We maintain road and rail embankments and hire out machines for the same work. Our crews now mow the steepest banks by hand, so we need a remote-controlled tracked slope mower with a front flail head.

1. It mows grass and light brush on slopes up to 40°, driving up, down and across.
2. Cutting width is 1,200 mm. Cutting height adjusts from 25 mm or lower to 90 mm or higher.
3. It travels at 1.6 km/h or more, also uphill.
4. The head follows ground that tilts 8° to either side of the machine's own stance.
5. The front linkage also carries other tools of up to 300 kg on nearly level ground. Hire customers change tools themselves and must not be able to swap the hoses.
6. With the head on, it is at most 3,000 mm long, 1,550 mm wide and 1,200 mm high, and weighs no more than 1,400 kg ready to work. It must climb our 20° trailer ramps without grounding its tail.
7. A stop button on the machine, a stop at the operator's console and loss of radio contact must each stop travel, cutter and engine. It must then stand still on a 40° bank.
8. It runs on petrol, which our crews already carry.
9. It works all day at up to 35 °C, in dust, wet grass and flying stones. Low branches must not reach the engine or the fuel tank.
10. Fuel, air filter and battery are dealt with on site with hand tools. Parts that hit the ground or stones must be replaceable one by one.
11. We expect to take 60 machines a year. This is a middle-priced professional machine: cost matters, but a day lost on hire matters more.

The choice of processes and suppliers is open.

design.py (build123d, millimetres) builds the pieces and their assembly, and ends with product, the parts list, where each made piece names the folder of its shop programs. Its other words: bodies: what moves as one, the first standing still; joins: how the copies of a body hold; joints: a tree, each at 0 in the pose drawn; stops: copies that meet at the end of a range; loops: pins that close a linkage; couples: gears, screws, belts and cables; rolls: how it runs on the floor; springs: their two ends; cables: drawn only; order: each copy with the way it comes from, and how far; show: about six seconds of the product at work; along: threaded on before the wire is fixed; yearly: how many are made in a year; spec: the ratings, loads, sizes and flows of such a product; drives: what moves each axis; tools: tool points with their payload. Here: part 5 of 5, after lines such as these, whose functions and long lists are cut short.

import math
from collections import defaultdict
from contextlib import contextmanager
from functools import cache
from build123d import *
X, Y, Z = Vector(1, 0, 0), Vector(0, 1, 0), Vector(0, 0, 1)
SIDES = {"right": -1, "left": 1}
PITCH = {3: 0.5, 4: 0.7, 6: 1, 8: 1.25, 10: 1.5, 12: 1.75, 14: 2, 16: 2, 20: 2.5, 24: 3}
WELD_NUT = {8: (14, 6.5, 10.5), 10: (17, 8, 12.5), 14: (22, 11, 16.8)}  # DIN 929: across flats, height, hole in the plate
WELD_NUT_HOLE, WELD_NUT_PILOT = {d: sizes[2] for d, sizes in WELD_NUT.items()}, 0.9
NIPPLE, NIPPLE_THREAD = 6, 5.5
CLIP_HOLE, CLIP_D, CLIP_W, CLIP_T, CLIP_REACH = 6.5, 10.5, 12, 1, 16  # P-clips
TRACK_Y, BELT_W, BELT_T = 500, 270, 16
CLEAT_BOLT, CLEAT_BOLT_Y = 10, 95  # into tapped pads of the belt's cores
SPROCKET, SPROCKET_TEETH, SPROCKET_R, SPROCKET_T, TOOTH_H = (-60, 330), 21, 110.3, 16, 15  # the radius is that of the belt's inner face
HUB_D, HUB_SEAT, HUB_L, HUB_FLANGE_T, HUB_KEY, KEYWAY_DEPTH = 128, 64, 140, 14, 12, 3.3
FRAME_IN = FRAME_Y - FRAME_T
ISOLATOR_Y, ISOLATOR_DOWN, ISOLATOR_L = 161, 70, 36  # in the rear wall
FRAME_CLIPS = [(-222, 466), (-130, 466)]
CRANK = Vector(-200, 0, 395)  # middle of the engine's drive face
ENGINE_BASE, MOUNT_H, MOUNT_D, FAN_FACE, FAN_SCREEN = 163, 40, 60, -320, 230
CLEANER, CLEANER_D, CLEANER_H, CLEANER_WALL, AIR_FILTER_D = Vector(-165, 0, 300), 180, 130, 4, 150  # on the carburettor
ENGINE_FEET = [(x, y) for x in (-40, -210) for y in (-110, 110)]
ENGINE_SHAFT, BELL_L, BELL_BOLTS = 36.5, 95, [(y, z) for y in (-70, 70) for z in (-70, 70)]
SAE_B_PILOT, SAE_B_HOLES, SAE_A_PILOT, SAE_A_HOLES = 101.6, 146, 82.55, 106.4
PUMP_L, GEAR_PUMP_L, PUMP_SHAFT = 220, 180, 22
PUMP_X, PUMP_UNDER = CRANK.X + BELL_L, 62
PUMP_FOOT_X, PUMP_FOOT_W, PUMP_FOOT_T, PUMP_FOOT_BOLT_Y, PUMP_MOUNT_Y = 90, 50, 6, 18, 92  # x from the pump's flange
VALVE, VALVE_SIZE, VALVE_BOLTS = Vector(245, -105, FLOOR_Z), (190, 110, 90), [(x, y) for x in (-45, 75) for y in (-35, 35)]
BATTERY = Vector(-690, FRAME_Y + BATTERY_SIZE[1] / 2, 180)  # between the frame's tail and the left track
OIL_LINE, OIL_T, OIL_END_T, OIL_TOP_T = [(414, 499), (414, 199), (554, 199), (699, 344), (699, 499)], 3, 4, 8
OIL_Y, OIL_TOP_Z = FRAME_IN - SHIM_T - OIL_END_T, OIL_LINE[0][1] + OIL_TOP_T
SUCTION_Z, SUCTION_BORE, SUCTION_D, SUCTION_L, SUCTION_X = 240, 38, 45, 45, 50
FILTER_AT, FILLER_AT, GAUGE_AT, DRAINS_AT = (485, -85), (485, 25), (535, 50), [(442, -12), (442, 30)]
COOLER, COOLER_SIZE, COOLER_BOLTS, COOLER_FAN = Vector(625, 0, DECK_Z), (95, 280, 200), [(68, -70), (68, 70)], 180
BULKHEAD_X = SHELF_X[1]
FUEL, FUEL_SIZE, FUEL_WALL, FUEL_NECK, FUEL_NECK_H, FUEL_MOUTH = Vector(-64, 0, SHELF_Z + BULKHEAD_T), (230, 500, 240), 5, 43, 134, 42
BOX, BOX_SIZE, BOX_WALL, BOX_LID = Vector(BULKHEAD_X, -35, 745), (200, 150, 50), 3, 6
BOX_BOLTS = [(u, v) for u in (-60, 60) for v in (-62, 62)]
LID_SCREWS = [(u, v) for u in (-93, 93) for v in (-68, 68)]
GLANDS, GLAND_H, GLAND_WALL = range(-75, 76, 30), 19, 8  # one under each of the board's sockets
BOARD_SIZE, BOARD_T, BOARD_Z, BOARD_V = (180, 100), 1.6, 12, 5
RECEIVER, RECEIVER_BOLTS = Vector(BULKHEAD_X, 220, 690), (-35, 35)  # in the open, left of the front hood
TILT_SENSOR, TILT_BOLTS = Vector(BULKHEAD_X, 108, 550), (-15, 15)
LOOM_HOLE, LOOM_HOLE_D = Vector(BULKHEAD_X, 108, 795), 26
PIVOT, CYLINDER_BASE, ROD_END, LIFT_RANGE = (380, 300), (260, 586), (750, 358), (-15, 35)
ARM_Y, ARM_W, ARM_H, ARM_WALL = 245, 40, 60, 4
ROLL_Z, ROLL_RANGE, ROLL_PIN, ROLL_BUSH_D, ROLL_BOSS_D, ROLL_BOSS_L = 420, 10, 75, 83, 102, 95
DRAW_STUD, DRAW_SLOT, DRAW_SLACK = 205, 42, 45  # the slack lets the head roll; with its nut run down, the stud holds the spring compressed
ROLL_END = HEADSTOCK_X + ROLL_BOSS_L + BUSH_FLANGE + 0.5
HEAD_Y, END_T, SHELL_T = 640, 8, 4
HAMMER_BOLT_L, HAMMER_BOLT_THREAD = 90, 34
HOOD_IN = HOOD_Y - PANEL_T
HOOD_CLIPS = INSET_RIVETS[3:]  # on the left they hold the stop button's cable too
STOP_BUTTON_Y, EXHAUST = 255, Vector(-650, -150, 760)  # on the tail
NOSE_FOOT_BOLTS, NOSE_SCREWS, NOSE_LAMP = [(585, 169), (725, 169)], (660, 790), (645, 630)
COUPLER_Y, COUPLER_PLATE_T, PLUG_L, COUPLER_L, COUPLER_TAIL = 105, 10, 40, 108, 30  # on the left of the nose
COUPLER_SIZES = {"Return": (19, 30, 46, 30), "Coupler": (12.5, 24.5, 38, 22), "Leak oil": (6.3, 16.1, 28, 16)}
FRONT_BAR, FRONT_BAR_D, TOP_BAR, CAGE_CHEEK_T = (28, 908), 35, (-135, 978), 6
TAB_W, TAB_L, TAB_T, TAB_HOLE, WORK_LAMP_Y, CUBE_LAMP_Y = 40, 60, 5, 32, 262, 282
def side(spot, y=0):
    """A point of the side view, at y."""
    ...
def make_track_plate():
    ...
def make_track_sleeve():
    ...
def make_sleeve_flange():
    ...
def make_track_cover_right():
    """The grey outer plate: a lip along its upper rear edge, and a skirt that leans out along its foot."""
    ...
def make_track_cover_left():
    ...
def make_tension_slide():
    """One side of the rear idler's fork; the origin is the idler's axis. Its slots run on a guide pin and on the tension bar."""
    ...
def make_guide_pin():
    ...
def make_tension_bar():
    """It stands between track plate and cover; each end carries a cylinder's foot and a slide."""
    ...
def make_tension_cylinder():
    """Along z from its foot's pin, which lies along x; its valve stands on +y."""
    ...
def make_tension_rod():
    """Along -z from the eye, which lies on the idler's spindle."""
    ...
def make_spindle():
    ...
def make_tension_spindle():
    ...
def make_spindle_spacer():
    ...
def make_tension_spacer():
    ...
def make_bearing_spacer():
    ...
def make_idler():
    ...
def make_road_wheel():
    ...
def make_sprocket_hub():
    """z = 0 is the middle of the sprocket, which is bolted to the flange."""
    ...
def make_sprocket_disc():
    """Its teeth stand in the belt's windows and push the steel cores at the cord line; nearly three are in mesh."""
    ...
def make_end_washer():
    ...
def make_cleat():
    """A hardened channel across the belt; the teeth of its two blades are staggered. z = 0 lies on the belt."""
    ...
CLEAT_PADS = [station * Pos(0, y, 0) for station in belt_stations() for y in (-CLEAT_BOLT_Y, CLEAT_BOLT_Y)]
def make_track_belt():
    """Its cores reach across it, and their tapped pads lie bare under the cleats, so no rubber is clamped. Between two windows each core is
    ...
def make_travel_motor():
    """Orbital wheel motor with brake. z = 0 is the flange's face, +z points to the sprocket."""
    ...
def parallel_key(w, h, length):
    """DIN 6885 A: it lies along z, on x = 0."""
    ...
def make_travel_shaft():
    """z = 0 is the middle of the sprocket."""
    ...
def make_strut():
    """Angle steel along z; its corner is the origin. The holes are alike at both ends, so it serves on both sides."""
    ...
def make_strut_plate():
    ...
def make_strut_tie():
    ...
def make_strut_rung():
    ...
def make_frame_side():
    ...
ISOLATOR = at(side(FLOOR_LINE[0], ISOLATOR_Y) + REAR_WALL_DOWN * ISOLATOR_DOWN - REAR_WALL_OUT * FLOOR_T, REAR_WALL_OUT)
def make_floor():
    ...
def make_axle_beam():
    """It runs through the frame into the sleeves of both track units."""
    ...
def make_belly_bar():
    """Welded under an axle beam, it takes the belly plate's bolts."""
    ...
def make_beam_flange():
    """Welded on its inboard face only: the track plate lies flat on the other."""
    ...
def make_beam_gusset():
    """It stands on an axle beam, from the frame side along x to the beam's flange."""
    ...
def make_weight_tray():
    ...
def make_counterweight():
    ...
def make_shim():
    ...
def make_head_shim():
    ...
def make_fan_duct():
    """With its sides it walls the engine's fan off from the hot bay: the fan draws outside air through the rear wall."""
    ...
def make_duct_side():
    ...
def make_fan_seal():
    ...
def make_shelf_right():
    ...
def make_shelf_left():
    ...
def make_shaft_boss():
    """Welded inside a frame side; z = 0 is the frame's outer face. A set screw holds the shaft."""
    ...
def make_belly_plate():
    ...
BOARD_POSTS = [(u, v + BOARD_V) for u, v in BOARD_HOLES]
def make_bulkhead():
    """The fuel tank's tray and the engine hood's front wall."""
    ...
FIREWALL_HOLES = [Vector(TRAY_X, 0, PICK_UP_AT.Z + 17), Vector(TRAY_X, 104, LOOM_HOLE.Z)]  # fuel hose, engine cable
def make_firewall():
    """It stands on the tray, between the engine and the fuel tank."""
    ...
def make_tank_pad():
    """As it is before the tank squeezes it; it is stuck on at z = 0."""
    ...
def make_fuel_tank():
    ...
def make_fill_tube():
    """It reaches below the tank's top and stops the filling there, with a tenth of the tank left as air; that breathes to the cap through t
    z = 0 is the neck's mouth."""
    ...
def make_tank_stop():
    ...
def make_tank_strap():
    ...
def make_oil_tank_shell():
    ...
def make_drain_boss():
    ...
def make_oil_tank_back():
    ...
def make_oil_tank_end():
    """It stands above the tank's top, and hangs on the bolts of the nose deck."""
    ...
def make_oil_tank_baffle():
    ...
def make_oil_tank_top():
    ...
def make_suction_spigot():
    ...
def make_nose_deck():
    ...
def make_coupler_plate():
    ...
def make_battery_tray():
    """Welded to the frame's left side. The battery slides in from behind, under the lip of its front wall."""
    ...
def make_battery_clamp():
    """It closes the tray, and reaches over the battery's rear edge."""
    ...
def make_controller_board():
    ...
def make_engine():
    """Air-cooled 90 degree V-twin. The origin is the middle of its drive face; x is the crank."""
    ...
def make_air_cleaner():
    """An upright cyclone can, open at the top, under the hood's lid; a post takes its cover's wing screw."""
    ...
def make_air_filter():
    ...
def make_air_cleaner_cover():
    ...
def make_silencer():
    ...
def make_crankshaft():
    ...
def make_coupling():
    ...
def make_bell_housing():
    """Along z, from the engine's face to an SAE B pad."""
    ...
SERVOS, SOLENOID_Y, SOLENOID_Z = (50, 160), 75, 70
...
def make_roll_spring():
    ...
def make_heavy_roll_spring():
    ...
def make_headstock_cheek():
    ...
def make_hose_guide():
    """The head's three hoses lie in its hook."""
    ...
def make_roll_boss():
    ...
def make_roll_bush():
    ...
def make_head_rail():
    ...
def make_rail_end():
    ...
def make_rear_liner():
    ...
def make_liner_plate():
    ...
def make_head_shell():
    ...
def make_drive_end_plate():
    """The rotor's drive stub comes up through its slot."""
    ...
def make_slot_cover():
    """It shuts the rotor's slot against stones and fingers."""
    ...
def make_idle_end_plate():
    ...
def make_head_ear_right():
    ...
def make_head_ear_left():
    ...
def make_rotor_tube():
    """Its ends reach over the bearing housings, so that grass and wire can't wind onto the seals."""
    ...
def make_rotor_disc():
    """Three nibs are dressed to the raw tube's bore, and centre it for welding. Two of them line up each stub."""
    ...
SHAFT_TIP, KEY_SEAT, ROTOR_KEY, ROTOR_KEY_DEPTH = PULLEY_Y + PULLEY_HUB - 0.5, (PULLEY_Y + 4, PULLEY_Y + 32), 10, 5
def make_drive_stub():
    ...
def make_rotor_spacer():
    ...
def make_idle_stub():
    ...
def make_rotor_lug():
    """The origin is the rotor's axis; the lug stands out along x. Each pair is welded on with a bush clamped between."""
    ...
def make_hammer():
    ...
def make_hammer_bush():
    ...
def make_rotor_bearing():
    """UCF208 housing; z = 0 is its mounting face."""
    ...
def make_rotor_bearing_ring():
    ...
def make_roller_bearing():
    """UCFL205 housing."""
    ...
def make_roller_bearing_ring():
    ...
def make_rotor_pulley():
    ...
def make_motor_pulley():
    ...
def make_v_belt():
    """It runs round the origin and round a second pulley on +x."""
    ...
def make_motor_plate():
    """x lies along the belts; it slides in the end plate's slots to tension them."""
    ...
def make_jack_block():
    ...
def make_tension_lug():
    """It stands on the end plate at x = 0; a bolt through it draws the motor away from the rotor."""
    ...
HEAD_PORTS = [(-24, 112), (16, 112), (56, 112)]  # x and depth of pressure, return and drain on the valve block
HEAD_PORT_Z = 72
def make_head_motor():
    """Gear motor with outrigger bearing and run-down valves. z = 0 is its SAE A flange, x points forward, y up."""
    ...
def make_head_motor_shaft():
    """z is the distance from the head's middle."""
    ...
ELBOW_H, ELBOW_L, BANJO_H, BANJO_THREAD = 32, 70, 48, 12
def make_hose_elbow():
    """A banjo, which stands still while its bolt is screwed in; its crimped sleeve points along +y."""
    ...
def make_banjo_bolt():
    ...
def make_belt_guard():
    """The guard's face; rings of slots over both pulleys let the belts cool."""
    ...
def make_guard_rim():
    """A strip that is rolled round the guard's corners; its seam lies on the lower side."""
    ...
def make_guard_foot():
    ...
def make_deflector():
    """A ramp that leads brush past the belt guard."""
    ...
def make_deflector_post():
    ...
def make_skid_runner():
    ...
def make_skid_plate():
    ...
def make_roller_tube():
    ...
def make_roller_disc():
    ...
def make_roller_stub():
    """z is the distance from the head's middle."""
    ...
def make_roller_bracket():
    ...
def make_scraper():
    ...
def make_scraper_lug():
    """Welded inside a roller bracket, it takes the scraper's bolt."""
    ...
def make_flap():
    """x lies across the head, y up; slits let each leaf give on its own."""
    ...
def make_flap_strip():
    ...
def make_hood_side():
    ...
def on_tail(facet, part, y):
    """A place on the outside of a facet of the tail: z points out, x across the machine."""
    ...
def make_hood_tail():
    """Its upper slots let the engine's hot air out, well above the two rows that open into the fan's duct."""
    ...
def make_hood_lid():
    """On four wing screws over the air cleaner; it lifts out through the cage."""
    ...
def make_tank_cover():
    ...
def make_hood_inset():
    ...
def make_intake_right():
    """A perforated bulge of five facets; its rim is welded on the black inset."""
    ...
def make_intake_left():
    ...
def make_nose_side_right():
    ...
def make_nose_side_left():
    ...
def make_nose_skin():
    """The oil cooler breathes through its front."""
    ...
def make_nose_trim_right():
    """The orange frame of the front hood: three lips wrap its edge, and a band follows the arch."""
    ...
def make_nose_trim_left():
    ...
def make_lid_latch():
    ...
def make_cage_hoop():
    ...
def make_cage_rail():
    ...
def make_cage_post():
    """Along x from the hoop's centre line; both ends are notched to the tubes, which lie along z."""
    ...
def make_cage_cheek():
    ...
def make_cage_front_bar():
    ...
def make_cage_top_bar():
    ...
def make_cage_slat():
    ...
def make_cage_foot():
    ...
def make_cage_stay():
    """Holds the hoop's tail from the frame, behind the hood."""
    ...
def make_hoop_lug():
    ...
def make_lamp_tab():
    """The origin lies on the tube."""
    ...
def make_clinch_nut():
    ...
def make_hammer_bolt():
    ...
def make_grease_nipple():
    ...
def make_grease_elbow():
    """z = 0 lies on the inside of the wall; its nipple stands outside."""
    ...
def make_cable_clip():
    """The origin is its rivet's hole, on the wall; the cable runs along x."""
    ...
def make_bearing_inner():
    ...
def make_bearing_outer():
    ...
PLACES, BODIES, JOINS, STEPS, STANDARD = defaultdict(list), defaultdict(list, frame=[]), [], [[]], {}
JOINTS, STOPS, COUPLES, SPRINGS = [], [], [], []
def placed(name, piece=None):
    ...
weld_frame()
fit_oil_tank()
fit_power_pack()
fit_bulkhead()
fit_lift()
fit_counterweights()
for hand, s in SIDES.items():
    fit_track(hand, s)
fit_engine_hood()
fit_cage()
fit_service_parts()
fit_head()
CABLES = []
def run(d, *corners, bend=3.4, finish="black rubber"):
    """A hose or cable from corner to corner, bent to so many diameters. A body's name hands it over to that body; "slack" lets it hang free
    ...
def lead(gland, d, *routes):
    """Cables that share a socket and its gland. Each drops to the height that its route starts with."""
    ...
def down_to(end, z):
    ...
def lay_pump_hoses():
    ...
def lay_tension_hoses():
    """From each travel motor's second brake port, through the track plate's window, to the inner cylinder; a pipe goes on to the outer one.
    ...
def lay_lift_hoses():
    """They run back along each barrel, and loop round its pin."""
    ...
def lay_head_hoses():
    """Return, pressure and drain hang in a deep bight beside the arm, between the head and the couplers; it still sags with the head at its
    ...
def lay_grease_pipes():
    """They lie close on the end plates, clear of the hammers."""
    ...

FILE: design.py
def lay_cables():
    coils = [VALVE + Vector(x, y, VALVE_SIZE[2] + 50) for x, y in VALVE_COILS]
    lead(0, 4.5, *[(drop, *down_to(coils[k], drop - 20)) for k, drop in ((2, 540), (0, 520), (1, 530), (3, 550), (4, 560))])
    solenoids = [(PUMP_X + x, s, CRANK.Z + SOLENOID_Z) for s, x in ((1, SERVOS[1]), (-1, SERVOS[0]), (-1, SERVOS[1]), (1, SERVOS[0]))]
    lead(1, 5, *[(drop, (reach, s * y, z + 8), (x, s * y, z), (x, s * SOLENOID_Y, z))
                 for (x, s, z), drop, reach, y in zip(solenoids, (512, 515, 525, 503), (100, 80, 92, 80), (100, 112, 100, 112))])
    nose = [[(150, s * 125, 612), (340, s * 125, 632), (385, s * 178, NOSE_LAMP[1]), (NOSE_LAMP[0] - 32, s * 178, NOSE_LAMP[1])] for s in (-1, 1)]
    wall = BULKHEAD_X + CLIP_D / 2
    cage = [[(wall, s * 20 - 50, 575), (wall, s * WORK_LAMP_Y, 590), (wall, s * WORK_LAMP_Y, FRONT_BAR[1] + TAB_HOLE - 78)] for s in (-1, 1)]
    lead(2, 4.5, (595, *cage[1]), (595, *cage[0]), (600, *nose[0]), (620, (150, -20, 620), (230, -20, 665), (COOLER.X - COOLER_SIZE[0] / 2 - 52, -20, 665)), (610, *nose[1]))
    for s in (-1, 1):
        run(4.5, (FRONT_BAR[0] + 22.5, s * 232, 945), (10, s * 232, 945), (-135, s * 232, 1000), (-240, s * 232, 1020),
            (-240, s * CUBE_LAMP_Y, 1020), (TOP_BAR[0] - 2 * TAB_HOLE, s * CUBE_LAMP_Y, 1020))
    button, loom = on_tail(1, 0.5, STOP_BUTTON_Y), [[(x, y, 625), (x, y, LOOM_HOLE.Z), (20, y, LOOM_HOLE.Z)] for x, y in ((124, 112), (112, 104))]
    clipped = [side(p, HOOD_IN - CLIP_D / 2) + Vector(x, 0, CLIP_REACH) for p in reversed(HOOD_CLIPS) for x in (25, -25)]
    lead(3, 6, (615, *loom[0], (-20, 220, 805), *clipped, (button * Pos(0, 0, -80)).position, (button * Pos(0, 0, -45)).position),
         (600, *loom[1][:2], (-252, FIREWALL_HOLES[1].Y, LOOM_HOLE.Z), (-252, 60, 700), (-245, 40, CRANK.Z + 110)))
    plus, minus = (BATTERY + post for post in BATTERY_POSTS)
    fused, to_battery, to_starter = ((ISOLATOR * Pos(y, v, -ISOLATOR_L)).position for y, v in ((8, -17), (15, 1), (8, 16)))
    clipped = [side(p, FRAME_IN - CLIP_D / 2) + Vector(x, 0, -CLIP_REACH) for p, x in zip(reversed(FRAME_CLIPS), (25, -25))]
    earth = CRANK + Vector(-25, 125, 20)
    lead(4, 6, (535, (135, 90, 505), (120, 180, 488), (-40, 180, 488), *clipped, (-490, 178, 428), fused + X * 20, fused),
         (515, (125, 85, 492), (110, 170, 478), (-60, 170, 478), earth + Vector(0, 45, 12), earth + Z * 12))
    lead(5, 5, (610, (84, RECEIVER.Y, 610), RECEIVER + Vector(18, 0, -55)), (TILT_SENSOR.Z, TILT_SENSOR + Vector(12, -50, 0), TILT_SENSOR + Vector(12, -24, 0)),
         (630, (150, 20, 635), (400, 5, 640), (470, 60, 640), *down_to((*GAUGE_AT, OIL_TOP_Z + 45), 640)))
    starter = CRANK + Vector(-250, 172, -55)
    run(10, plus, (plus.X, plus.Y, 425), (-420, 248, 412), (-420, 177, 400), to_battery + Vector(25, 1, 0), to_battery, finish="red plastic")
    run(10, to_starter, to_starter + Vector(18, 3, -3), starter - X * 25, starter, finish="red plastic")
    run(10, minus, (minus.X, minus.Y, 425), (-660, 265, 425), (-275, 265, minus.Z), (-275, 188, minus.Z), earth + Vector(0, 32, -10), earth - Z * 10)


lay_pump_hoses()
lay_tension_hoses()
lay_lift_hoses()
lay_head_hoses()
lay_grease_pipes()
lay_cables()

if __name__ == "__main__":
    assembly = Compound(children=[
        *placed("Floor", make_floor()),  # Floor
        *placed("Frame side", make_frame_side()),  # Frame side
        *placed("Axle beam", make_axle_beam()),  # Axle beam
        *placed("Belly bar", make_belly_bar()),  # Belly bar
        *placed("Beam flange", make_beam_flange()),  # Beam flange
        *placed("Beam gusset", make_beam_gusset()),  # Beam gusset
        *placed("Weight tray", make_weight_tray()),  # Weight tray
        *placed("Counterweight", make_counterweight()),  # Counterweight
        *placed("Fan duct", make_fan_duct()),  # Fan duct
        *placed("Duct side", make_duct_side()),  # Duct side
        *placed("Fan seal", make_fan_seal()),  # Fan seal
        *placed("Shim", make_shim()),  # Shim
        *placed("Shaft boss", make_shaft_boss()),  # Shaft boss
        *placed("Shelf right", make_shelf_right()),  # Shelf right
        *placed("Shelf left", make_shelf_left()),  # Shelf left
        *placed("Battery tray", make_battery_tray()),  # Battery tray
        *placed("Clinch nut", make_clinch_nut()),  # Clinch nut
        *placed("Cable clip", make_cable_clip()),  # Cable clip
        *placed("Oil tank shell", make_oil_tank_shell()),  # Oil tank shell
        *placed("Drain boss", make_drain_boss()),  # Drain boss
        *placed("Oil tank back", make_oil_tank_back()),  # Oil tank back
        *placed("Suction spigot", make_suction_spigot()),  # Suction spigot
        *placed("Oil tank baffle", make_oil_tank_baffle()),  # Oil tank baffle
        *placed("Oil tank top", make_oil_tank_top()),  # Oil tank top
        *placed("Oil tank end", make_oil_tank_end()),  # Oil tank end
        *placed("Drain plug", make_drain_plug()),  # Drain plug
        *placed("Return filter", make_return_filter()),  # Return filter
        *placed("Filler breather", make_filler()),  # Filler breather
        *placed("Oil gauge", make_oil_gauge()),  # Oil gauge
        *placed("Hose elbow", make_hose_elbow()),  # Hose elbow
        *placed("Banjo bolt", make_banjo_bolt()),  # Banjo bolt
        *placed("Nose deck", make_nose_deck()),  # Nose deck
        *placed("Coupler plate", make_coupler_plate()),  # Coupler plate
        *placed("Coupler plug", coupler_plug("Coupler")),  # Coupler plug
        *placed("Return plug", coupler_plug("Return")),  # Return plug
        *placed("Leak oil plug", coupler_plug("Leak oil")),  # Leak oil plug
        *placed("Oil cooler", make_oil_cooler()),  # Oil cooler
        *placed("Hose grommet", make_hose_grommet()),  # Hose grommet
        *placed("Valve block", make_valve_block()),  # Valve block
        *placed("Battery isolator", make_isolator()),  # Battery isolator
        *placed("Panel nut", make_panel_nut()),  # Panel nut
        *placed("Engine", make_engine()),  # Engine
        *placed("Crankshaft", make_crankshaft()),  # Crankshaft
        *placed("Air cleaner", make_air_cleaner()),  # Air cleaner
        *placed("Air filter", make_air_filter()),  # Air filter
        *placed("Air cleaner cover", make_air_cleaner_cover()),  # Air cleaner cover
        *placed("Silencer", make_silencer()),  # Silencer
        *placed("Engine mount", make_engine_mount()),  # Engine mount
        *placed("Coupling", make_coupling()),  # Coupling
        *placed("Bell housing", make_bell_housing()),  # Bell housing
        *placed("Travel pump", make_travel_pump()),  # Travel pump
        *placed("Pump shaft", make_pump_shaft()),  # Pump shaft
        *placed("Gear pump", make_gear_pump()),  # Gear pump
        *placed("Pump foot", make_pump_foot()),  # Pump foot
        *placed("Belly plate", make_belly_plate()),  # Belly plate
        *placed("Bulkhead", make_bulkhead()),  # Bulkhead
        *placed("Tank stop", make_tank_stop()),  # Tank stop
        *placed("Firewall", make_firewall()),  # Firewall
        *placed("Firewall grommet", make_firewall_grommet()),  # Firewall grommet
        *placed("Tank pad", make_tank_pad()),  # Tank pad
        *placed("Control box", make_control_box()),  # Control box
        *placed("Cable gland", make_gland()),  # Cable gland
        *placed("Controller board", make_controller_board()),  # Controller board
        *placed("Control box gasket", make_control_box_gasket()),  # Control box gasket
        *placed("Control box lid", make_control_box_lid()),  # Control box lid
        *placed("Receiver", make_receiver()),  # Receiver
        *placed("Tilt sensor", make_tilt_sensor()),  # Tilt sensor
        *placed("Loom grommet", make_loom_grommet()),  # Loom grommet
        *placed("Fuel tank", make_fuel_tank()),  # Fuel tank
        *placed("Fill tube", make_fill_tube()),  # Fill tube
        *placed("Fill tube ring", make_fill_tube_ring()),  # Fill tube ring
        *placed("Fuel grommet", make_fuel_grommet()),  # Fuel grommet
        *placed("Fuel pick up", make_fuel_pick_up()),  # Fuel pick up
        *placed("Tank strap", make_tank_strap()),  # Tank strap
        *placed("Arm cross tube", make_arm_cross_tube()),  # Arm cross tube
        *placed("Arm beam", make_arm_beam()),  # Arm beam
        *placed("Arm cheek", make_arm_cheek()),  # Arm cheek
        *placed("Arm boss", make_arm_boss()),  # Arm boss
        *placed("Nose plate", make_nose_plate()),  # Nose plate
        *placed("Roll pin", make_roll_pin()),  # Roll pin
        *placed("Nose gusset", make_nose_gusset()),  # Nose gusset
        *placed("Roll stop", make_roll_stop()),  # Roll stop
        *placed("Spring seat", make_spring_seat()),  # Spring seat
        *placed("Arm bush", make_arm_bush()),  # Arm bush
        *placed("Grease nipple", make_grease_nipple()),  # Grease nipple
        *placed("Pivot shaft", make_pivot_shaft()),  # Pivot shaft
        *placed("Pivot shim", make_pivot_shim()),  # Pivot shim
        *placed("End washer", make_end_washer()),  # End washer
        *placed("Cylinder barrel", make_cylinder_barrel()),  # Cylinder barrel
        *placed("Cylinder rod", make_cylinder_rod()),  # Cylinder rod
        *placed("Rod pin", make_rod_pin()),  # Rod pin
        *placed("Cylinder shaft", make_cylinder_shaft()),  # Cylinder shaft
        *placed("Track plate", make_track_plate()),  # Track plate
        *placed("Track sleeve", make_track_sleeve()),  # Track sleeve
        *placed("Sleeve flange", make_sleeve_flange()),  # Sleeve flange
        *placed("Sprocket hub", make_sprocket_hub()),  # Sprocket hub
        *placed("Sprocket disc", make_sprocket_disc()),  # Sprocket disc
        *placed("Travel motor", make_travel_motor()),  # Travel motor
        *placed("Travel shaft", make_travel_shaft()),  # Travel shaft
        *placed("Sprocket key", parallel_key(12, 8, 100)),  # Sprocket key
        *placed("Spindle", make_spindle()),  # Spindle
        *placed("Tension slide", make_tension_slide()),  # Tension slide
        *placed("Tension spindle", make_tension_spindle()),  # Tension spindle
        *placed("Guide pin", make_guide_pin()),  # Guide pin
        *placed("Tension bar", make_tension_bar()),  # Tension bar
        *placed("Tension cylinder", make_tension_cylinder()),  # Tension cylinder
        *placed("Tension rod", make_tension_rod()),  # Tension rod
        *placed("Idler", make_idler()),  # Idler
        *placed("Bearing inner ring", make_bearing_inner()),  # Bearing inner ring
        *placed("Bearing outer ring", make_bearing_outer()),  # Bearing outer ring
        *placed("Bearing spacer", make_bearing_spacer()),  # Bearing spacer
        *placed("Road wheel", make_road_wheel()),  # Road wheel
        *placed("Spindle spacer", make_spindle_spacer()),  # Spindle spacer
        *placed("Tension spacer", make_tension_spacer()),  # Tension spacer
        *placed("Track belt", make_track_belt()),  # Track belt
        *placed("Cleat", make_cleat()),  # Cleat
        *placed("Track cover right", make_track_cover_right()),  # Track cover right
        *placed("Strut plate", make_strut_plate()),  # Strut plate
        *placed("Strut", make_strut()),  # Strut
        *placed("Strut rung", make_strut_rung()),  # Strut rung
        *placed("Strut tie", make_strut_tie()),  # Strut tie
        *placed("Track cover left", make_track_cover_left()),  # Track cover left
        *placed("Hood tail", make_hood_tail()),  # Hood tail
        *placed("Hood side", make_hood_side()),  # Hood side
        *placed("Hood inset", make_hood_inset()),  # Hood inset
        *placed("Intake right", make_intake_right()),  # Intake right
        *placed("Intake left", make_intake_left()),  # Intake left
        *placed("Stop button", make_stop_button()),  # Stop button
        *placed("Cage stay", make_cage_stay()),  # Cage stay
        *placed("Cage hoop", make_cage_hoop()),  # Cage hoop
        *placed("Cage post", make_cage_post()),  # Cage post
        *placed("Cage rail", make_cage_rail()),  # Cage rail
        *placed("Cage cheek", make_cage_cheek()),  # Cage cheek
        *placed("Cage front bar", make_cage_front_bar()),  # Cage front bar
        *placed("Cage top bar", make_cage_top_bar()),  # Cage top bar
        *placed("Cage slat", make_cage_slat()),  # Cage slat
        *placed("Lamp tab", make_lamp_tab()),  # Lamp tab
        *placed("Cage foot", make_cage_foot()),  # Cage foot
        *placed("Hoop lug", make_hoop_lug()),  # Hoop lug
        *placed("Work lamp", make_work_lamp()),  # Work lamp
        *placed("Cube lamp", make_cube_lamp()),  # Cube lamp
        *placed("Hood lid", make_hood_lid()),  # Hood lid
        *placed("Tank cover", make_tank_cover()),  # Tank cover
        *placed("Filler collar", make_filler_collar()),  # Filler collar
        *placed("Fuel cap", make_fuel_cap()),  # Fuel cap
        *placed("Lid latch", make_lid_latch()),  # Lid latch
        *placed("Nose skin", make_nose_skin()),  # Nose skin
        *placed("Nose side right", make_nose_side_right()),  # Nose side right
        *placed("Nose side left", make_nose_side_left()),  # Nose side left
        *placed("Nose trim right", make_nose_trim_right()),  # Nose trim right
        *placed("Nose trim left", make_nose_trim_left()),  # Nose trim left
        *placed("Coupler socket", coupler_socket("Coupler")),  # Coupler socket
        *placed("Return socket", coupler_socket("Return")),  # Return socket
        *placed("Leak oil socket", coupler_socket("Leak oil")),  # Leak oil socket
        *placed("Battery", make_battery()),  # Battery
        *placed("Battery clamp", make_battery_clamp()),  # Battery clamp
        *placed("Head shell", make_head_shell()),  # Head shell
        *placed("Rear liner", make_rear_liner()),  # Rear liner
        *placed("Liner plate", make_liner_plate()),  # Liner plate
        *placed("Drive end plate", make_drive_end_plate()),  # Drive end plate
        *placed("Idle end plate", make_idle_end_plate()),  # Idle end plate
        *placed("Head ear right", make_head_ear_right()),  # Head ear right
        *placed("Head ear left", make_head_ear_left()),  # Head ear left
        *placed("Headstock plate", make_headstock_plate()),  # Headstock plate
        *placed("Roll boss", make_roll_boss()),  # Roll boss
        *placed("Headstock web", make_headstock_web()),  # Headstock web
        *placed("Headstock cheek", make_headstock_cheek()),  # Headstock cheek
        *placed("Headstock top", make_headstock_top()),  # Headstock top
        *placed("Head rail", make_head_rail()),  # Head rail
        *placed("Rail end", make_rail_end()),  # Rail end
        *placed("Head shim", make_head_shim()),  # Head shim
        *placed("Tension lug", make_tension_lug()),  # Tension lug
        *placed("Access plug", make_access_plug()),  # Access plug
        *placed("Hose guide", make_hose_guide()),  # Hose guide
        *placed("Roll bush", make_roll_bush()),  # Roll bush
        *placed("Front flap", make_flap()),  # Front flap
        *placed("Flap strip", make_flap_strip()),  # Flap strip
        *placed("Rotor tube", make_rotor_tube()),  # Rotor tube
        *placed("Drive stub", make_drive_stub()),  # Drive stub
        *placed("Rotor disc", make_rotor_disc()),  # Rotor disc
        *placed("Idle stub", make_idle_stub()),  # Idle stub
        *placed("Rotor lug", make_rotor_lug()),  # Rotor lug
        *placed("Hammer", make_hammer()),  # Hammer
        *placed("Hammer bush", make_hammer_bush()),  # Hammer bush
        *placed("Hammer bolt", make_hammer_bolt()),  # Hammer bolt
        *placed("Rotor bearing", make_rotor_bearing()),  # Rotor bearing
        *placed("Rotor bearing ring", make_rotor_bearing_ring()),  # Rotor bearing ring
        *placed("Rotor spacer", make_rotor_spacer()),  # Rotor spacer
        *placed("Grease elbow", make_grease_elbow()),  # Grease elbow
        *placed("Slot cover", make_slot_cover()),  # Slot cover
        *placed("Skid runner", make_skid_runner()),  # Skid runner
        *placed("Skid plate", make_skid_plate()),  # Skid plate
        *placed("Scraper", make_scraper()),  # Scraper
        *placed("Scraper lug", make_scraper_lug()),  # Scraper lug
        *placed("Roller bracket", make_roller_bracket()),  # Roller bracket
        *placed("Roller tube", make_roller_tube()),  # Roller tube
        *placed("Roller disc", make_roller_disc()),  # Roller disc
        *placed("Roller stub", make_roller_stub()),  # Roller stub
        *placed("Roller bearing", make_roller_bearing()),  # Roller bearing
        *placed("Roller bearing ring", make_roller_bearing_ring()),  # Roller bearing ring
        *placed("Motor plate", make_motor_plate()),  # Motor plate
        *placed("Jack block", make_jack_block()),  # Jack block
        *placed("Head motor", make_head_motor()),  # Head motor
        *placed("Head motor shaft", make_head_motor_shaft()),  # Head motor shaft
        *placed("Rotor key", parallel_key(10, 8, 28)),  # Rotor key
        *placed("Rotor pulley", make_rotor_pulley()),  # Rotor pulley
        *placed("Motor key", parallel_key(8, 7, 28)),  # Motor key
        *placed("Motor pulley", make_motor_pulley()),  # Motor pulley
        *placed("V belt", make_v_belt()),  # V belt
        *placed("Belt guard", make_belt_guard()),  # Belt guard
        *placed("Guard rim", make_guard_rim()),  # Guard rim
        *placed("Guard foot", make_guard_foot()),  # Guard foot
        *placed("Deflector post", make_deflector_post()),  # Deflector post
        *placed("Deflector", make_deflector()),  # Deflector
        *placed("Roll washer", make_roll_washer()),  # Roll washer
        *placed("Roll spring", make_roll_spring()),  # Roll spring
        *placed("Heavy roll spring", make_heavy_roll_spring()),  # Heavy roll spring
        *placed("Spring bracket", make_spring_bracket()),  # Spring bracket
        *placed("Draw stud", make_draw_stud()),  # Draw stud
        *placed("Bolt M8x12"),  # Bolt M8x12
        *placed("Bolt M8x16"),  # Bolt M8x16
        *placed("Bolt M8x20"),  # Bolt M8x20
        *placed("Bolt M8x30"),  # Bolt M8x30
        *placed("Bolt M8x75"),  # Bolt M8x75
        *placed("Bolt M10x16"),  # Bolt M10x16
        *placed("Bolt M10x20"),  # Bolt M10x20
        *placed("Bolt M10x25"),  # Bolt M10x25
        *placed("Bolt M10x30"),  # Bolt M10x30
        *placed("Bolt M10x50"),  # Bolt M10x50
        *placed("Bolt M12x16"),  # Bolt M12x16
        *placed("Bolt M12x20"),  # Bolt M12x20
        *placed("Bolt M12x25"),  # Bolt M12x25
        *placed("Bolt M12x30"),  # Bolt M12x30
        *placed("Bolt M12x40"),  # Bolt M12x40
        *placed("Bolt M12x45"),  # Bolt M12x45
        *placed("Bolt M14x35"),  # Bolt M14x35
        *placed("Bolt M14x45"),  # Bolt M14x45
        *placed("Bolt M16x35"),  # Bolt M16x35
        *placed("Bolt M16x200"),  # Bolt M16x200
        *placed("Lock nut M8"),  # Lock nut M8
        *placed("Lock nut M10"),  # Lock nut M10
        *placed("Lock nut M12"),  # Lock nut M12
        *placed("Lock nut M14"),  # Lock nut M14
        *placed("Lock washer M12"),  # Lock washer M12
        *placed("Lock washer M16"),  # Lock washer M16
        *placed("Rivet 5x4"),  # Rivet 5x4
        *placed("Rivet 5x5"),  # Rivet 5x5
        *placed("Rivet 5x9"),  # Rivet 5x9
        *placed("Screw M3x8"),  # Screw M3x8
        *placed("Screw M4x16"),  # Screw M4x16
        *placed("Screw M6x10"),  # Screw M6x10
        *placed("Screw M6x12"),  # Screw M6x12
        *placed("Screw M6x16"),  # Screw M6x16
        *placed("Set screw M8x12"),  # Set screw M8x12
        *placed("Washer M10"),  # Washer M10
        *placed("Washer M12"),  # Washer M12
        *placed("Washer M14"),  # Washer M14
        *placed("Weld nut M8"),  # Weld nut M8
        *placed("Weld nut M10"),  # Weld nut M10
        *placed("Weld nut M14"),  # Weld nut M14
    ])

S235, S355, DC01, CRMO, BRONZE = "mild steel S235", "structural steel S355", "steel DC01", "alloy steel 42CrMo4", "phosphor bronze"
ORANGE, BLACK, GREY, BLUE, ZINC = "#f2601a paint", "#1c1d20 paint", "#5b5e5c paint", "#2468b8 paint", "zinc steel"
MADE = [
    (S355, BLACK, ["Track plate", "Track sleeve", "Sleeve flange", "Tension slide", "Jack block", "Sprocket hub", "Axle beam", "Beam flange", "Beam gusset",
                   "Arm boss", "Arm beam", "Arm cheek", "Arm cross tube", "Nose plate", "Nose gusset", "Roll pin", "Roll stop", "Headstock plate", "Headstock cheek",
                   "Headstock web", "Headstock top", "Spring seat", "Roll boss", "Cage hoop", "Cage rail", "Cage post", "Belly bar",
                   "Head rail", "Rail end", "Rotor tube", "Rotor disc", "Drive stub", "Idle stub", "Rotor lug", "Motor plate", "Skid runner", "Skid plate", "Roller tube",
                   "Roller disc", "Roller stub", "Roller bracket", "Scraper lug", "Frame side", "Shaft boss", "Idler", "Road wheel", "Tension lug"]),
    (S235, BLACK, ["Floor", "Shelf right", "Shelf left", "Belly plate", "Bulkhead", "Nose deck", "Oil tank shell", "Oil tank back", "Oil tank end",
                   "Oil tank baffle", "Oil tank top", "Suction spigot", "Drain boss", "Deflector", "Cage cheek", "Cage front bar", "Cage top bar", "Cage slat", "Cage foot",
                   "Cage stay", "Hoop lug", "Lamp tab", "Battery tray", "Coupler plate", "Tank stop", "Spring bracket", "Pump foot", "Weight tray", "Counterweight"]),
    (S355, GREY, ["Track cover right", "Track cover left"]),
    (S235, BLUE, ["Strut", "Strut plate", "Strut rung", "Strut tie"]),
    (CRMO, ZINC, ["Cleat"]),
    (S355, ZINC, ["Rotor spacer"]),
    (S235, ZINC, ["Spindle spacer", "Tension spacer", "Bearing spacer", "End washer", "Roll washer", "Battery clamp", "Deflector post", "Flap strip"]),
    (S355, ORANGE, ["Head shell", "Drive end plate", "Idle end plate", "Head ear right", "Head ear left", "Hose guide", "Slot cover"]),
    (DC01, ORANGE, ["Hood side", "Hood tail", "Nose trim right", "Nose trim left"]),
    (DC01, BLACK, ["Hood lid", "Tank cover", "Hood inset", "Nose side right", "Nose side left", "Belt guard", "Guard rim", "Guard foot", "Fan duct", "Duct side", "Firewall"]),
    (DC01, GREY, ["Intake right", "Intake left", "Nose skin"]),
    (DC01, ZINC, ["Tank strap", "Shim", "Head shim"]),
    (CRMO, ZINC, ["Spindle", "Tension spindle", "Tension bar", "Guide pin", "Pivot shaft", "Cylinder shaft", "Rod pin"]),  # from quenched and tempered bar
    (CRMO, BLACK, ["Hammer"]),
    (CRMO, "blackened steel", ["Hammer bush"]),
    ("spring steel", BLACK, ["Roll spring", "Heavy roll spring"]),
    ("wear steel 450 HB", BLACK, ["Scraper", "Sprocket disc", "Rear liner", "Liner plate"]),
    (BRONZE, BRONZE, ["Arm bush", "Roll bush"]),
    ("rubber", "black rubber", ["Front flap"]),
    ("HDPE", "#8c1c14 plastic", ["Fuel tank"]),
    ("PA12", "black plastic", ["Fill tube"]),
    ("FR4", "green", ["Controller board"]),
]


def thread(d, start, way, length, male=False, pitch=None):
    return {"male": male, "d": d, "pitch": pitch or PITCH[d], "from": list(Vector(start)), "to": list(Vector(start) + way * length)}


def unit(name, material, finish, grams, *threads):
    return {"bought": name, "material": material, "finish": finish, "grams": grams, **({"threads": list(threads)} if threads else {})}


ENGINE = ("petrol engine (combustion motor), air-cooled V-twin 993 cm3, governed at 3600 rpm, 26 kW, automatic choke, fuel pump, "
          "12 V starter and 20 A alternator, with air cleaner and silencer")
TRAVEL_PUMP = "tandem axial piston pump 2 x 7 cm3, 250 bar, SAE B, with built-in 4 cm3 charge pump and four 12 V 1.2 A proportional solenoids"
TRAVEL_MOTOR = "orbital hydraulic wheel motor 400 cm3, 180 bar, with spring-applied disc brake of 1200 N m"
TENSIONER = "single-acting hydraulic track tensioning cylinder 40/25 x 40, with check valve and 75 bar relief valve"
CYLINDER = "double-acting hydraulic cylinder 50/30 x 200, 160 bar"
HEAD_GEAR_MOTOR = "hydraulic gear motor 19 cm3, 220 bar, SAE A, with outrigger bearing, adjustable brake valve, relief, case relief and anti-cavitation valves"
FLANGE_BEARING = "flange bearing UCF208 with set screws and a 4 mm pipe fitting in its grease port"
WHEEL_BEARING = "sealed ball bearing 6206-2RS, 30 x 62 x 16"
ENCLOSURE = "die-cast enclosure 200 x 150 x 56, IP67"
STEEL, IRON, ALUMINIUM, DARK = "steel", "cast iron", "aluminium", "#303236 paint"
BOUGHT = {
    "Engine": unit(ENGINE, ALUMINIUM, DARK, 56000, *[thread(10, (x, y, -ENGINE_BASE), Z, 24) for x, y in ENGINE_FEET],
                   *[thread(10, (0, y, z), -X, 24) for y, z in BELL_BOLTS]),
    "Crankshaft": unit(ENGINE, STEEL, STEEL, 860),
    "Air cleaner": unit(ENGINE, "PP", "black plastic", 1500, thread(6, (0, 0, CLEANER_H), -Z, 14)),
    "Air cleaner cover": unit("cover of the engine's air cleaner, 180 mm", "PP", "black plastic", 250),
    "Air filter": unit("pleated air filter element 150 x 90 x 126 with foam pre-cleaner", "paper", "white", 450),
    "Silencer": unit(ENGINE, "stainless steel", "stainless steel", 5500),
    "Engine mount": unit("captive rubber-metal mount 60 x 40, 450 N/mm, with built-in 3 mm stops, M10 male and female", "rubber", "black rubber", 340,
                         thread(10, (0, 0, 0), Z, 20), thread(10, (0, 0, MOUNT_H), Z, 20, True)),
    "Coupling": unit("flexible jaw coupling 38, taper-clamped on 36.5 and 22 mm shafts", STEEL, STEEL, 1900),
    "Bell housing": unit("bell housing with SAE B pump pad", ALUMINIUM, ALUMINIUM, 2400, *[thread(12, (u * SAE_B_HOLES / 2, 0, BELL_L), -Z, 20) for u in (-1, 1)]),
    "Travel pump": unit(TRAVEL_PUMP, IRON, DARK, 16000, *[thread(10, (PUMP_L, u * SAE_A_HOLES / 2, 0), -X, 22) for u in (-1, 1)],
                        *[thread(10, (PUMP_FOOT_X, u * PUMP_FOOT_BOLT_Y, -PUMP_UNDER), Z, 20) for u in (-1, 1)]),
    "Pump shaft": unit(TRAVEL_PUMP, STEEL, STEEL, 250),
    "Gear pump": unit("double gear pump 16 + 2.5 cm3, 250 bar, SAE A, with suction elbow", ALUMINIUM, ALUMINIUM, 6400),
    "Valve block": unit("cartridge valve block with relief valves, the lift's load-holding valve and float valve, and five 12 V 1.5 A solenoids", ALUMINIUM, ALUMINIUM, 7500,
                        *[thread(8, (x, y, 0), Z, 20) for x, y in VALVE_BOLTS]),
    "Return filter": unit("tank-top return filter 90 l/min, 10 micron, with its flange seal", ALUMINIUM, ALUMINIUM, 1100),
    "Filler breather": unit("filler breather M24", "PA6", "black plastic", 150, thread(24, (0, 0, 0), -Z, 10, True, 2)),
    "Oil gauge": unit("oil level and temperature sensor M16", "brass", "brass", 160, thread(16, (0, 0, 0), -Z, 10, True, 1.5)),
    "Drain plug": unit("screw plug DIN 910 M16 x 1.5 with sealing ring", STEEL, ZINC, 35, thread(16, (0, 0, 0), -Z, 12, True, 1.5)),

    **{f"{kind} plug": unit(f"flat-face coupler plug ISO 16028 size {size}, 250 bar, bulkhead thread M{d} x 1.5", STEEL, ZINC, grams,
                            thread(d, (0, 0, 0), -Z, COUPLER_PLATE_T, True, 1.5)) for (kind, (size, _, _, d)), grams in zip(COUPLER_SIZES.items(), (400, 250, 110))},
    **{f"{kind} socket": unit(f"flat-face coupler socket ISO 16028 size {size}, 250 bar, with locking sleeve", STEEL, ZINC, grams)
       for (kind, (size, *_)), grams in zip(COUPLER_SIZES.items(), (650, 420, 210))},
    "Oil cooler": unit("oil cooler 280 x 200 x 95, 0.13 kW/K, 80 l/min, two inlets, 2 bar bypass for cold oil, with brushless fan 12 V 80 W that its own timer reverses",
                       ALUMINIUM, DARK, 7000),
    "Travel motor": unit(TRAVEL_MOTOR, IRON, BLACK, 24000),
    "Travel shaft": unit(TRAVEL_MOTOR, STEEL, STEEL, 2800, thread(12, (0, 0, HUB_L / 2 - 1), -Z, 26)),
    "Sprocket key": unit("parallel key DIN 6885 A 12 x 8 x 100", STEEL, STEEL, 73),
    "Track belt": unit("endless steel-corded rubber track belt 270 x 35.4 x 80 with forged, hardened steel cores, guide horns and tapped steel pads for cleats", "rubber", "black rubber", 32000,
                       *[thread(CLEAT_BOLT, (pad * Pos(0, 0, BELT_T / 2)).position, -Plane(pad).z_dir, BELT_T) for pad in CLEAT_PADS]),
    "Tension cylinder": unit(TENSIONER, STEEL, BLACK, 1150),
    "Tension rod": unit(TENSIONER, STEEL, "chrome", 900),
    "Bearing inner ring": unit(WHEEL_BEARING, STEEL, STEEL, 65),
    "Bearing outer ring": unit(WHEEL_BEARING, STEEL, STEEL, 135),
    "Cylinder barrel": unit(CYLINDER, STEEL, GREY, 4200),
    "Cylinder rod": unit(CYLINDER, STEEL, "chrome", 2400),
    "Pivot shim": unit("pack of shim rings DIN 988 30 x 42, 1 to 5 mm", STEEL, STEEL, 16),
    "Grease nipple": unit("grease nipple DIN 71412 A M6", STEEL, ZINC, 3, thread(NIPPLE, (0, 0, 0), -Z, NIPPLE_THREAD, True)),
    "Draw stud": unit("threaded rod M10 x 205", STEEL, ZINC, 100, thread(10, (0, 0, 0), Z, DRAW_STUD, True)),
    "Grease elbow": unit("bulkhead grease nipple M8 with elbow for 4 mm pipe", STEEL, ZINC, 15, thread(8, (0, 0, 0), -Z, END_T, True)),
    "Hammer bolt": unit("hexagon bolt ISO 4014 M14 x 90, class 10.9", STEEL, "blackened steel", 130, thread(14, (0, 0, -HAMMER_BOLT_L), Z, HAMMER_BOLT_THREAD, True)),
    "Rotor bearing": unit(FLANGE_BEARING, IRON, DARK, 1500),
    "Rotor bearing ring": unit(FLANGE_BEARING, STEEL, STEEL, 450),
    "Roller bearing": unit("flange bearing UCFL205 with set screws", IRON, DARK, 470),
    "Roller bearing ring": unit("flange bearing UCFL205 with set screws", STEEL, STEEL, 140),
    "Head motor": unit(HEAD_GEAR_MOTOR, IRON, DARK, 8000, *[thread(20, (x, HEAD_PORT_Z, -depth), -Y, 16, pitch=1.5) for x, depth in HEAD_PORTS]),
    "Head motor shaft": unit(HEAD_GEAR_MOTOR, STEEL, STEEL, 600, thread(12, (0, 0, SHAFT_TIP), -Z, 26)),
    "Hose elbow": unit("banjo hose end 20 with crimp sleeve and bonded seals", STEEL, ZINC, 260),
    "Banjo bolt": unit("banjo bolt M20 x 1.5", STEEL, ZINC, 110, thread(20, (0, 0, -BANJO_H), -Z, BANJO_THREAD, True, 1.5)),
    "Rotor pulley": unit("V-belt pulley SPA 125 x 3, bore 35", IRON, "blackened steel", 3000),
    "Motor pulley": unit("V-belt pulley SPA 125 x 3, bore 25", IRON, "blackened steel", 3100),
    "Rotor key": unit("parallel key DIN 6885 A 10 x 8 x 28", STEEL, STEEL, 16),
    "Motor key": unit("parallel key DIN 6885 A 8 x 7 x 28", STEEL, STEEL, 11),
    "V belt": unit("V-belt XPA 1082", "rubber", "black rubber", 120),
    "Battery": unit("sealed AGM lead battery 12 V 45 Ah, 250 x 97 x 206, with terminal boots", "PP", "black plastic", 12500),
    "Battery isolator": unit("battery isolator switch 12 V 250 A with 30 A main fuse, sealed, IP67", "PA6", "red plastic", 220, thread(24, (0, 0, 0), Z, 22, True, 1.5)),
    "Stop button": unit("emergency stop button 12 V 6 A, two normally closed contacts", "PA6", "red plastic", 90, thread(24, (0, 0, 0), -Z, 14, True, 1.5)),
    "Panel nut": unit("panel nut M24 x 1.5", "brass", "nickel", 22, thread(24, (0, 0, 0), Z, 6, pitch=1.5)),
    "Fill tube ring": unit("O-ring 30 x 3 NBR 70", "rubber NBR", "black rubber", 1),
    "Fuel cap": unit("vented fuel cap M42 x 2 with gasket and roll-over valve", "PA6", "black plastic", 60, thread(FUEL_MOUTH, (0, 0, 0), -Z, 16, True, 2)),
    "Fuel pick up": unit("fuel pick-up elbow 8 mm with dip tube and strainer", "PA6", "black plastic", 20),
    "Fuel grommet": unit("fuel tank grommet 14 x 5", "rubber NBR", "black rubber", 2),
    "Control box": unit(ENCLOSURE, ALUMINIUM, ALUMINIUM, 620, *[thread(4, (u, v, BOX_SIZE[2]), -Z, 16) for u, v in LID_SCREWS],
                        *[thread(3, (u, v, BOARD_Z), -Z, 8) for u, v in BOARD_POSTS], *[thread(6, (u, v, 0), Z, 8) for u, v in BOX_BOLTS],
                        *[thread(20, (u, -BOX_SIZE[1] / 2, GLAND_H), Y, GLAND_WALL, pitch=1.5) for u in GLANDS]),
    "Control box lid": unit("lid for the " + ENCLOSURE, ALUMINIUM, ALUMINIUM, 300),
    "Control box gasket": unit("flat lid gasket 200 x 150 x 2", "rubber EPDM", "black rubber", 10),
    "Cable gland": unit("cable gland M20 x 1.5 with O-ring and multi-hole seal", "PA6", "black plastic", 14, thread(20, (0, 0, 0), -Z, 8, True, 1.5)),
    "Receiver": unit("radio receiver 2.4 GHz, 12 V 2 W, CAN, with two safety relay stop outputs, IP67", "PA6", "black plastic", 300, *[thread(6, (0, v, 0), Z, 12) for v in RECEIVER_BOLTS]),
    "Tilt sensor": unit("two-axis tilt sensor 12 V 0.5 W, CAN, IP67", ALUMINIUM, DARK, 130, *[thread(6, (0, v, 0), Z, 12) for v in TILT_BOLTS]),
    "Hose grommet": unit("grommet 50 x 8", "rubber NBR", "black rubber", 12),
    "Loom grommet": unit("grommet 26 x 4", "rubber NBR", "black rubber", 4),
    "Firewall grommet": unit("grommet 26 x 2", "silicone", "black rubber", 4),
    "Filler collar": unit("membrane grommet 110 x 2 for a 49 mm filler neck", "rubber NBR", "black rubber", 45),
    "Access plug": unit("blind grommet 36 x 8", "rubber NBR", "black rubber", 9),
    "Tank pad": unit("self-adhesive NBR sponge pad 90 x 30 x 15", "foam", "black rubber", 7),
    "Fan seal": unit("self-adhesive EPDM sponge strip 14 x 30, laid in a ring", "foam", "black rubber", 45),
    "Work lamp": unit("LED work lamp 12 V 15 W", ALUMINIUM, "white plastic", 380, thread(8, (0, 0, 0), Z, 16)),
    "Cube lamp": unit("LED cube lamp 12 V 10 W", ALUMINIUM, BLACK, 300, thread(8, (0, 0, 0), Z, 16)),
    "Lid latch": unit("wing screw M6 x 12", STEEL, "blackened steel", 25, thread(6, (0, 0, 0), -Z, 12, True)),
    "Cable clip": unit("rubber-lined P-clip 6", STEEL, ZINC, 5),
    "Clinch nut": {"bought": "CLINCH M6"},
    **{f"Weld nut M{d}": unit(f"weld nut DIN 929 M{d}", S235, STEEL, grams, thread(d, (0, 0, -WELD_NUT_PILOT), Z, WELD_NUT[d][1] + WELD_NUT_PILOT))
       for d, grams in ((8, 6), (10, 10), (14, 23))},
    **{f"Lock washer M{d}": unit(f"wedge-locking washer pair M{d}", STEEL, ZINC, grams) for d, grams in ((12, 3), (16, 7))},
}
PIECES = {name: {"folder": name.lower().replace(" ", "_"), "material": material, "finish": finish} for material, finish, names in MADE for name in names}

SWATH = 1000
SWATH_TURN = math.degrees(SWATH / (SPROCKET_R + BELT_T / 2))

product = {
    "name": "Radio-controlled tracked slope mower with flail head",
    "yearly": 60,
    "pieces": {**PIECES, **BOUGHT, **{name: {"bought": standard} for name, standard in STANDARD.items()}},
    "bodies": BODIES,
    "joins": JOINS,
    "joints": sorted(JOINTS, key=lambda joint: ["frame", "arm", "head"].index(joint["on"]) if joint["on"] in ("frame", "arm", "head") else 3),
    "loops": [{"between": [f"{hand} rod", "arm"], "at": list(side(ROD_END, s * ARM_Y)), "axis": [0, 1, 0]} for hand, s in SIDES.items()],
    "couples": COUPLES,
    "stops": STOPS,
    "springs": SPRINGS,
    "drives": [
        *[{"joint": f"{hand} track", "by": [f"Travel motor-{k}", f"Travel shaft-{k}"], "rated": 700, "peak": 1000, "speed": 242, "brake": True}
          for k, hand in enumerate(SIDES, 1)],
        {"joint": "lift", "by": ["Cylinder barrel-1", "Cylinder rod-1"], "rated": 4500, "peak": 6000, "speed": 12, "brake": True},
        {"joint": "rotor", "by": ["Head motor-1", "Head motor shaft-1"], "rated": 55, "peak": 60, "speed": 16800},
        {"joint": "engine", "by": ["Engine-1", "Crankshaft-1"], "rated": 69, "peak": 72, "speed": 21600},
    ],
    "tools": [{"on": "Roll pin-1", "at": [ROLL_END, 0, ROLL_Z], "payload_kg": 300}],
    "rolls": {"along": [1, 0, 0], "wheels": [["ground roller", "Roller tube-1"]]},
    # Rails. Battery 12 V 45 Ah, charged by the engine's 20 A alternator through the starter lead (25 mm2, 200 A cranking), behind the isolator;
    #   its 30 A fuse feeds socket J5 of the controller board (two cables 3 x 1.5 mm2, 23 A with all on; the return goes to the engine's earth stud).
    #   On the board: +AUX, 12 V, 15 A fuse, 12.5 A;
    #   +SAFE, 12 V, 15 A fuse and the stop relays K1 and K2 in series, 13 A; +12V, 3 A fuse, 0.5 A; +5V from an L7805, 0.1 A.
    #   All that hangs on +SAFE is switched on its plus side by U1 to U8, protected drivers that cut a short off at 3.7 A within microseconds, and shut off when hot.
    #   Their status line reports that, and a read-back counts the live outputs; at a fault or one output too many the controller drops K1 and K2, and does not crank.
    # J1, +SAFE, five cables 2 x 0.75 mm2, from U2 to U5: rotor valve, raise, lower, float, release of both track brakes; 1.5 A each.
    # J2, +SAFE, four cables 2 x 0.75 mm2, from U6 and U7: the travel pumps' solenoids, forward and back for each track; 1.2 A each, pulsed.
    # J3, +AUX, five cables 2 x 0.75 mm2: Q1 and Q2, three lamps a side, 2.9 A each; Q3 the oil cooler's fan, 6.7 A.
    # J4, two cables. Engine, on +SAFE: U1 fuel valve and ignition relay, 0.5 A; U8 starter relay; inputs for speed and oil pressure.
    #   Stop button: each of its contacts lies in series with one of the receiver's stop outputs and one stop relay's coil, past the microcontroller.
    #   The button, the console's stop or loss of signal opens both: the pumps centre, the brakes close, the rotor valve unloads and the engine stops.
    # J6, +12V, three cables: radio receiver on CAN, with its two stop outputs; tilt sensor on CAN; oil level and temperature on two inputs.
    #   A TVS array at the socket clamps both CAN lines to earth.
    #   Facing down more than 25 degrees, the controller floats the head on its roller, or lifts it 5 degrees at most, so that the roller catches a sudden stop.
    # Oil. Each travel pump drives its track motor in a closed loop, 16 l/min at two thirds of its stroke, up to 180 bar.
    #   Their charge pump, 14 l/min at 20 bar, fills the loops and releases the brakes. It also feeds the tensioners, which push each rear idler with 5 kN and take up stretch;
    #   their check valves hold the idler against the 16 kN of peak drive or braking, and at 19 kN their relief valves let it recoil 25 mm for a stone.
    #   The gear pump gives the rotor motor 55 l/min through the valve block and the couplers: 160 bar mowing, 220 at the relief valve;
    #   and 8 l/min at 160 bar to the lift alone. The float valve lies between the load-holding valve and the cylinders, and opens both their sides to the tank.
    #   The rotor motor's return and the valve block's tank line both go through the cooler and then the filter, so 63 l/min are cooled with the rotor on or off.
    #   Mowing up 40 degrees takes 24 of the engine's 26 kW; when its speed sags in heavy growth, the controller strokes the travel pumps back.
    "cables": CABLES,
    "order": STEPS[0],
    "show": [
        {"move": {"roll": SWATH, "right track": SWATH_TURN, "left track": SWATH_TURN, "rotor": 1800, "engine": 2160}, "seconds": 2.5, "steady": True},
        {"move": {"lift": 30}, "seconds": 1.2},
        {"move": {"head roll": 8}, "seconds": 0.5},
        {"move": {"head roll": -8}, "seconds": 0.7},
        {"move": {"head roll": 0}, "seconds": 0.4},
        {"move": {"lift": 0}, "seconds": 1},
    ],
    "spec": {
        "size": [2700, 1300, 1100],
        "grams": 1180000,
        "volts": 12,
        # The oil's way through its tank, from under the return filter to the suction spigot; the rest of the circuit is hoses and bought units
        "flows": [{"of": "oil", "bar": 0.1, "in": [*FILTER_AT, OIL_TOP_Z - 200], "out": [OIL_LINE[0][0] - 40, 0, SUCTION_Z], "bore": 25}],
        "loads": [{"joint": "right track", "newton_metres": 1000}, {"joint": "lift", "newton_metres": 4500}, {"joint": "rotor", "newton_metres": 60}],
    },
}
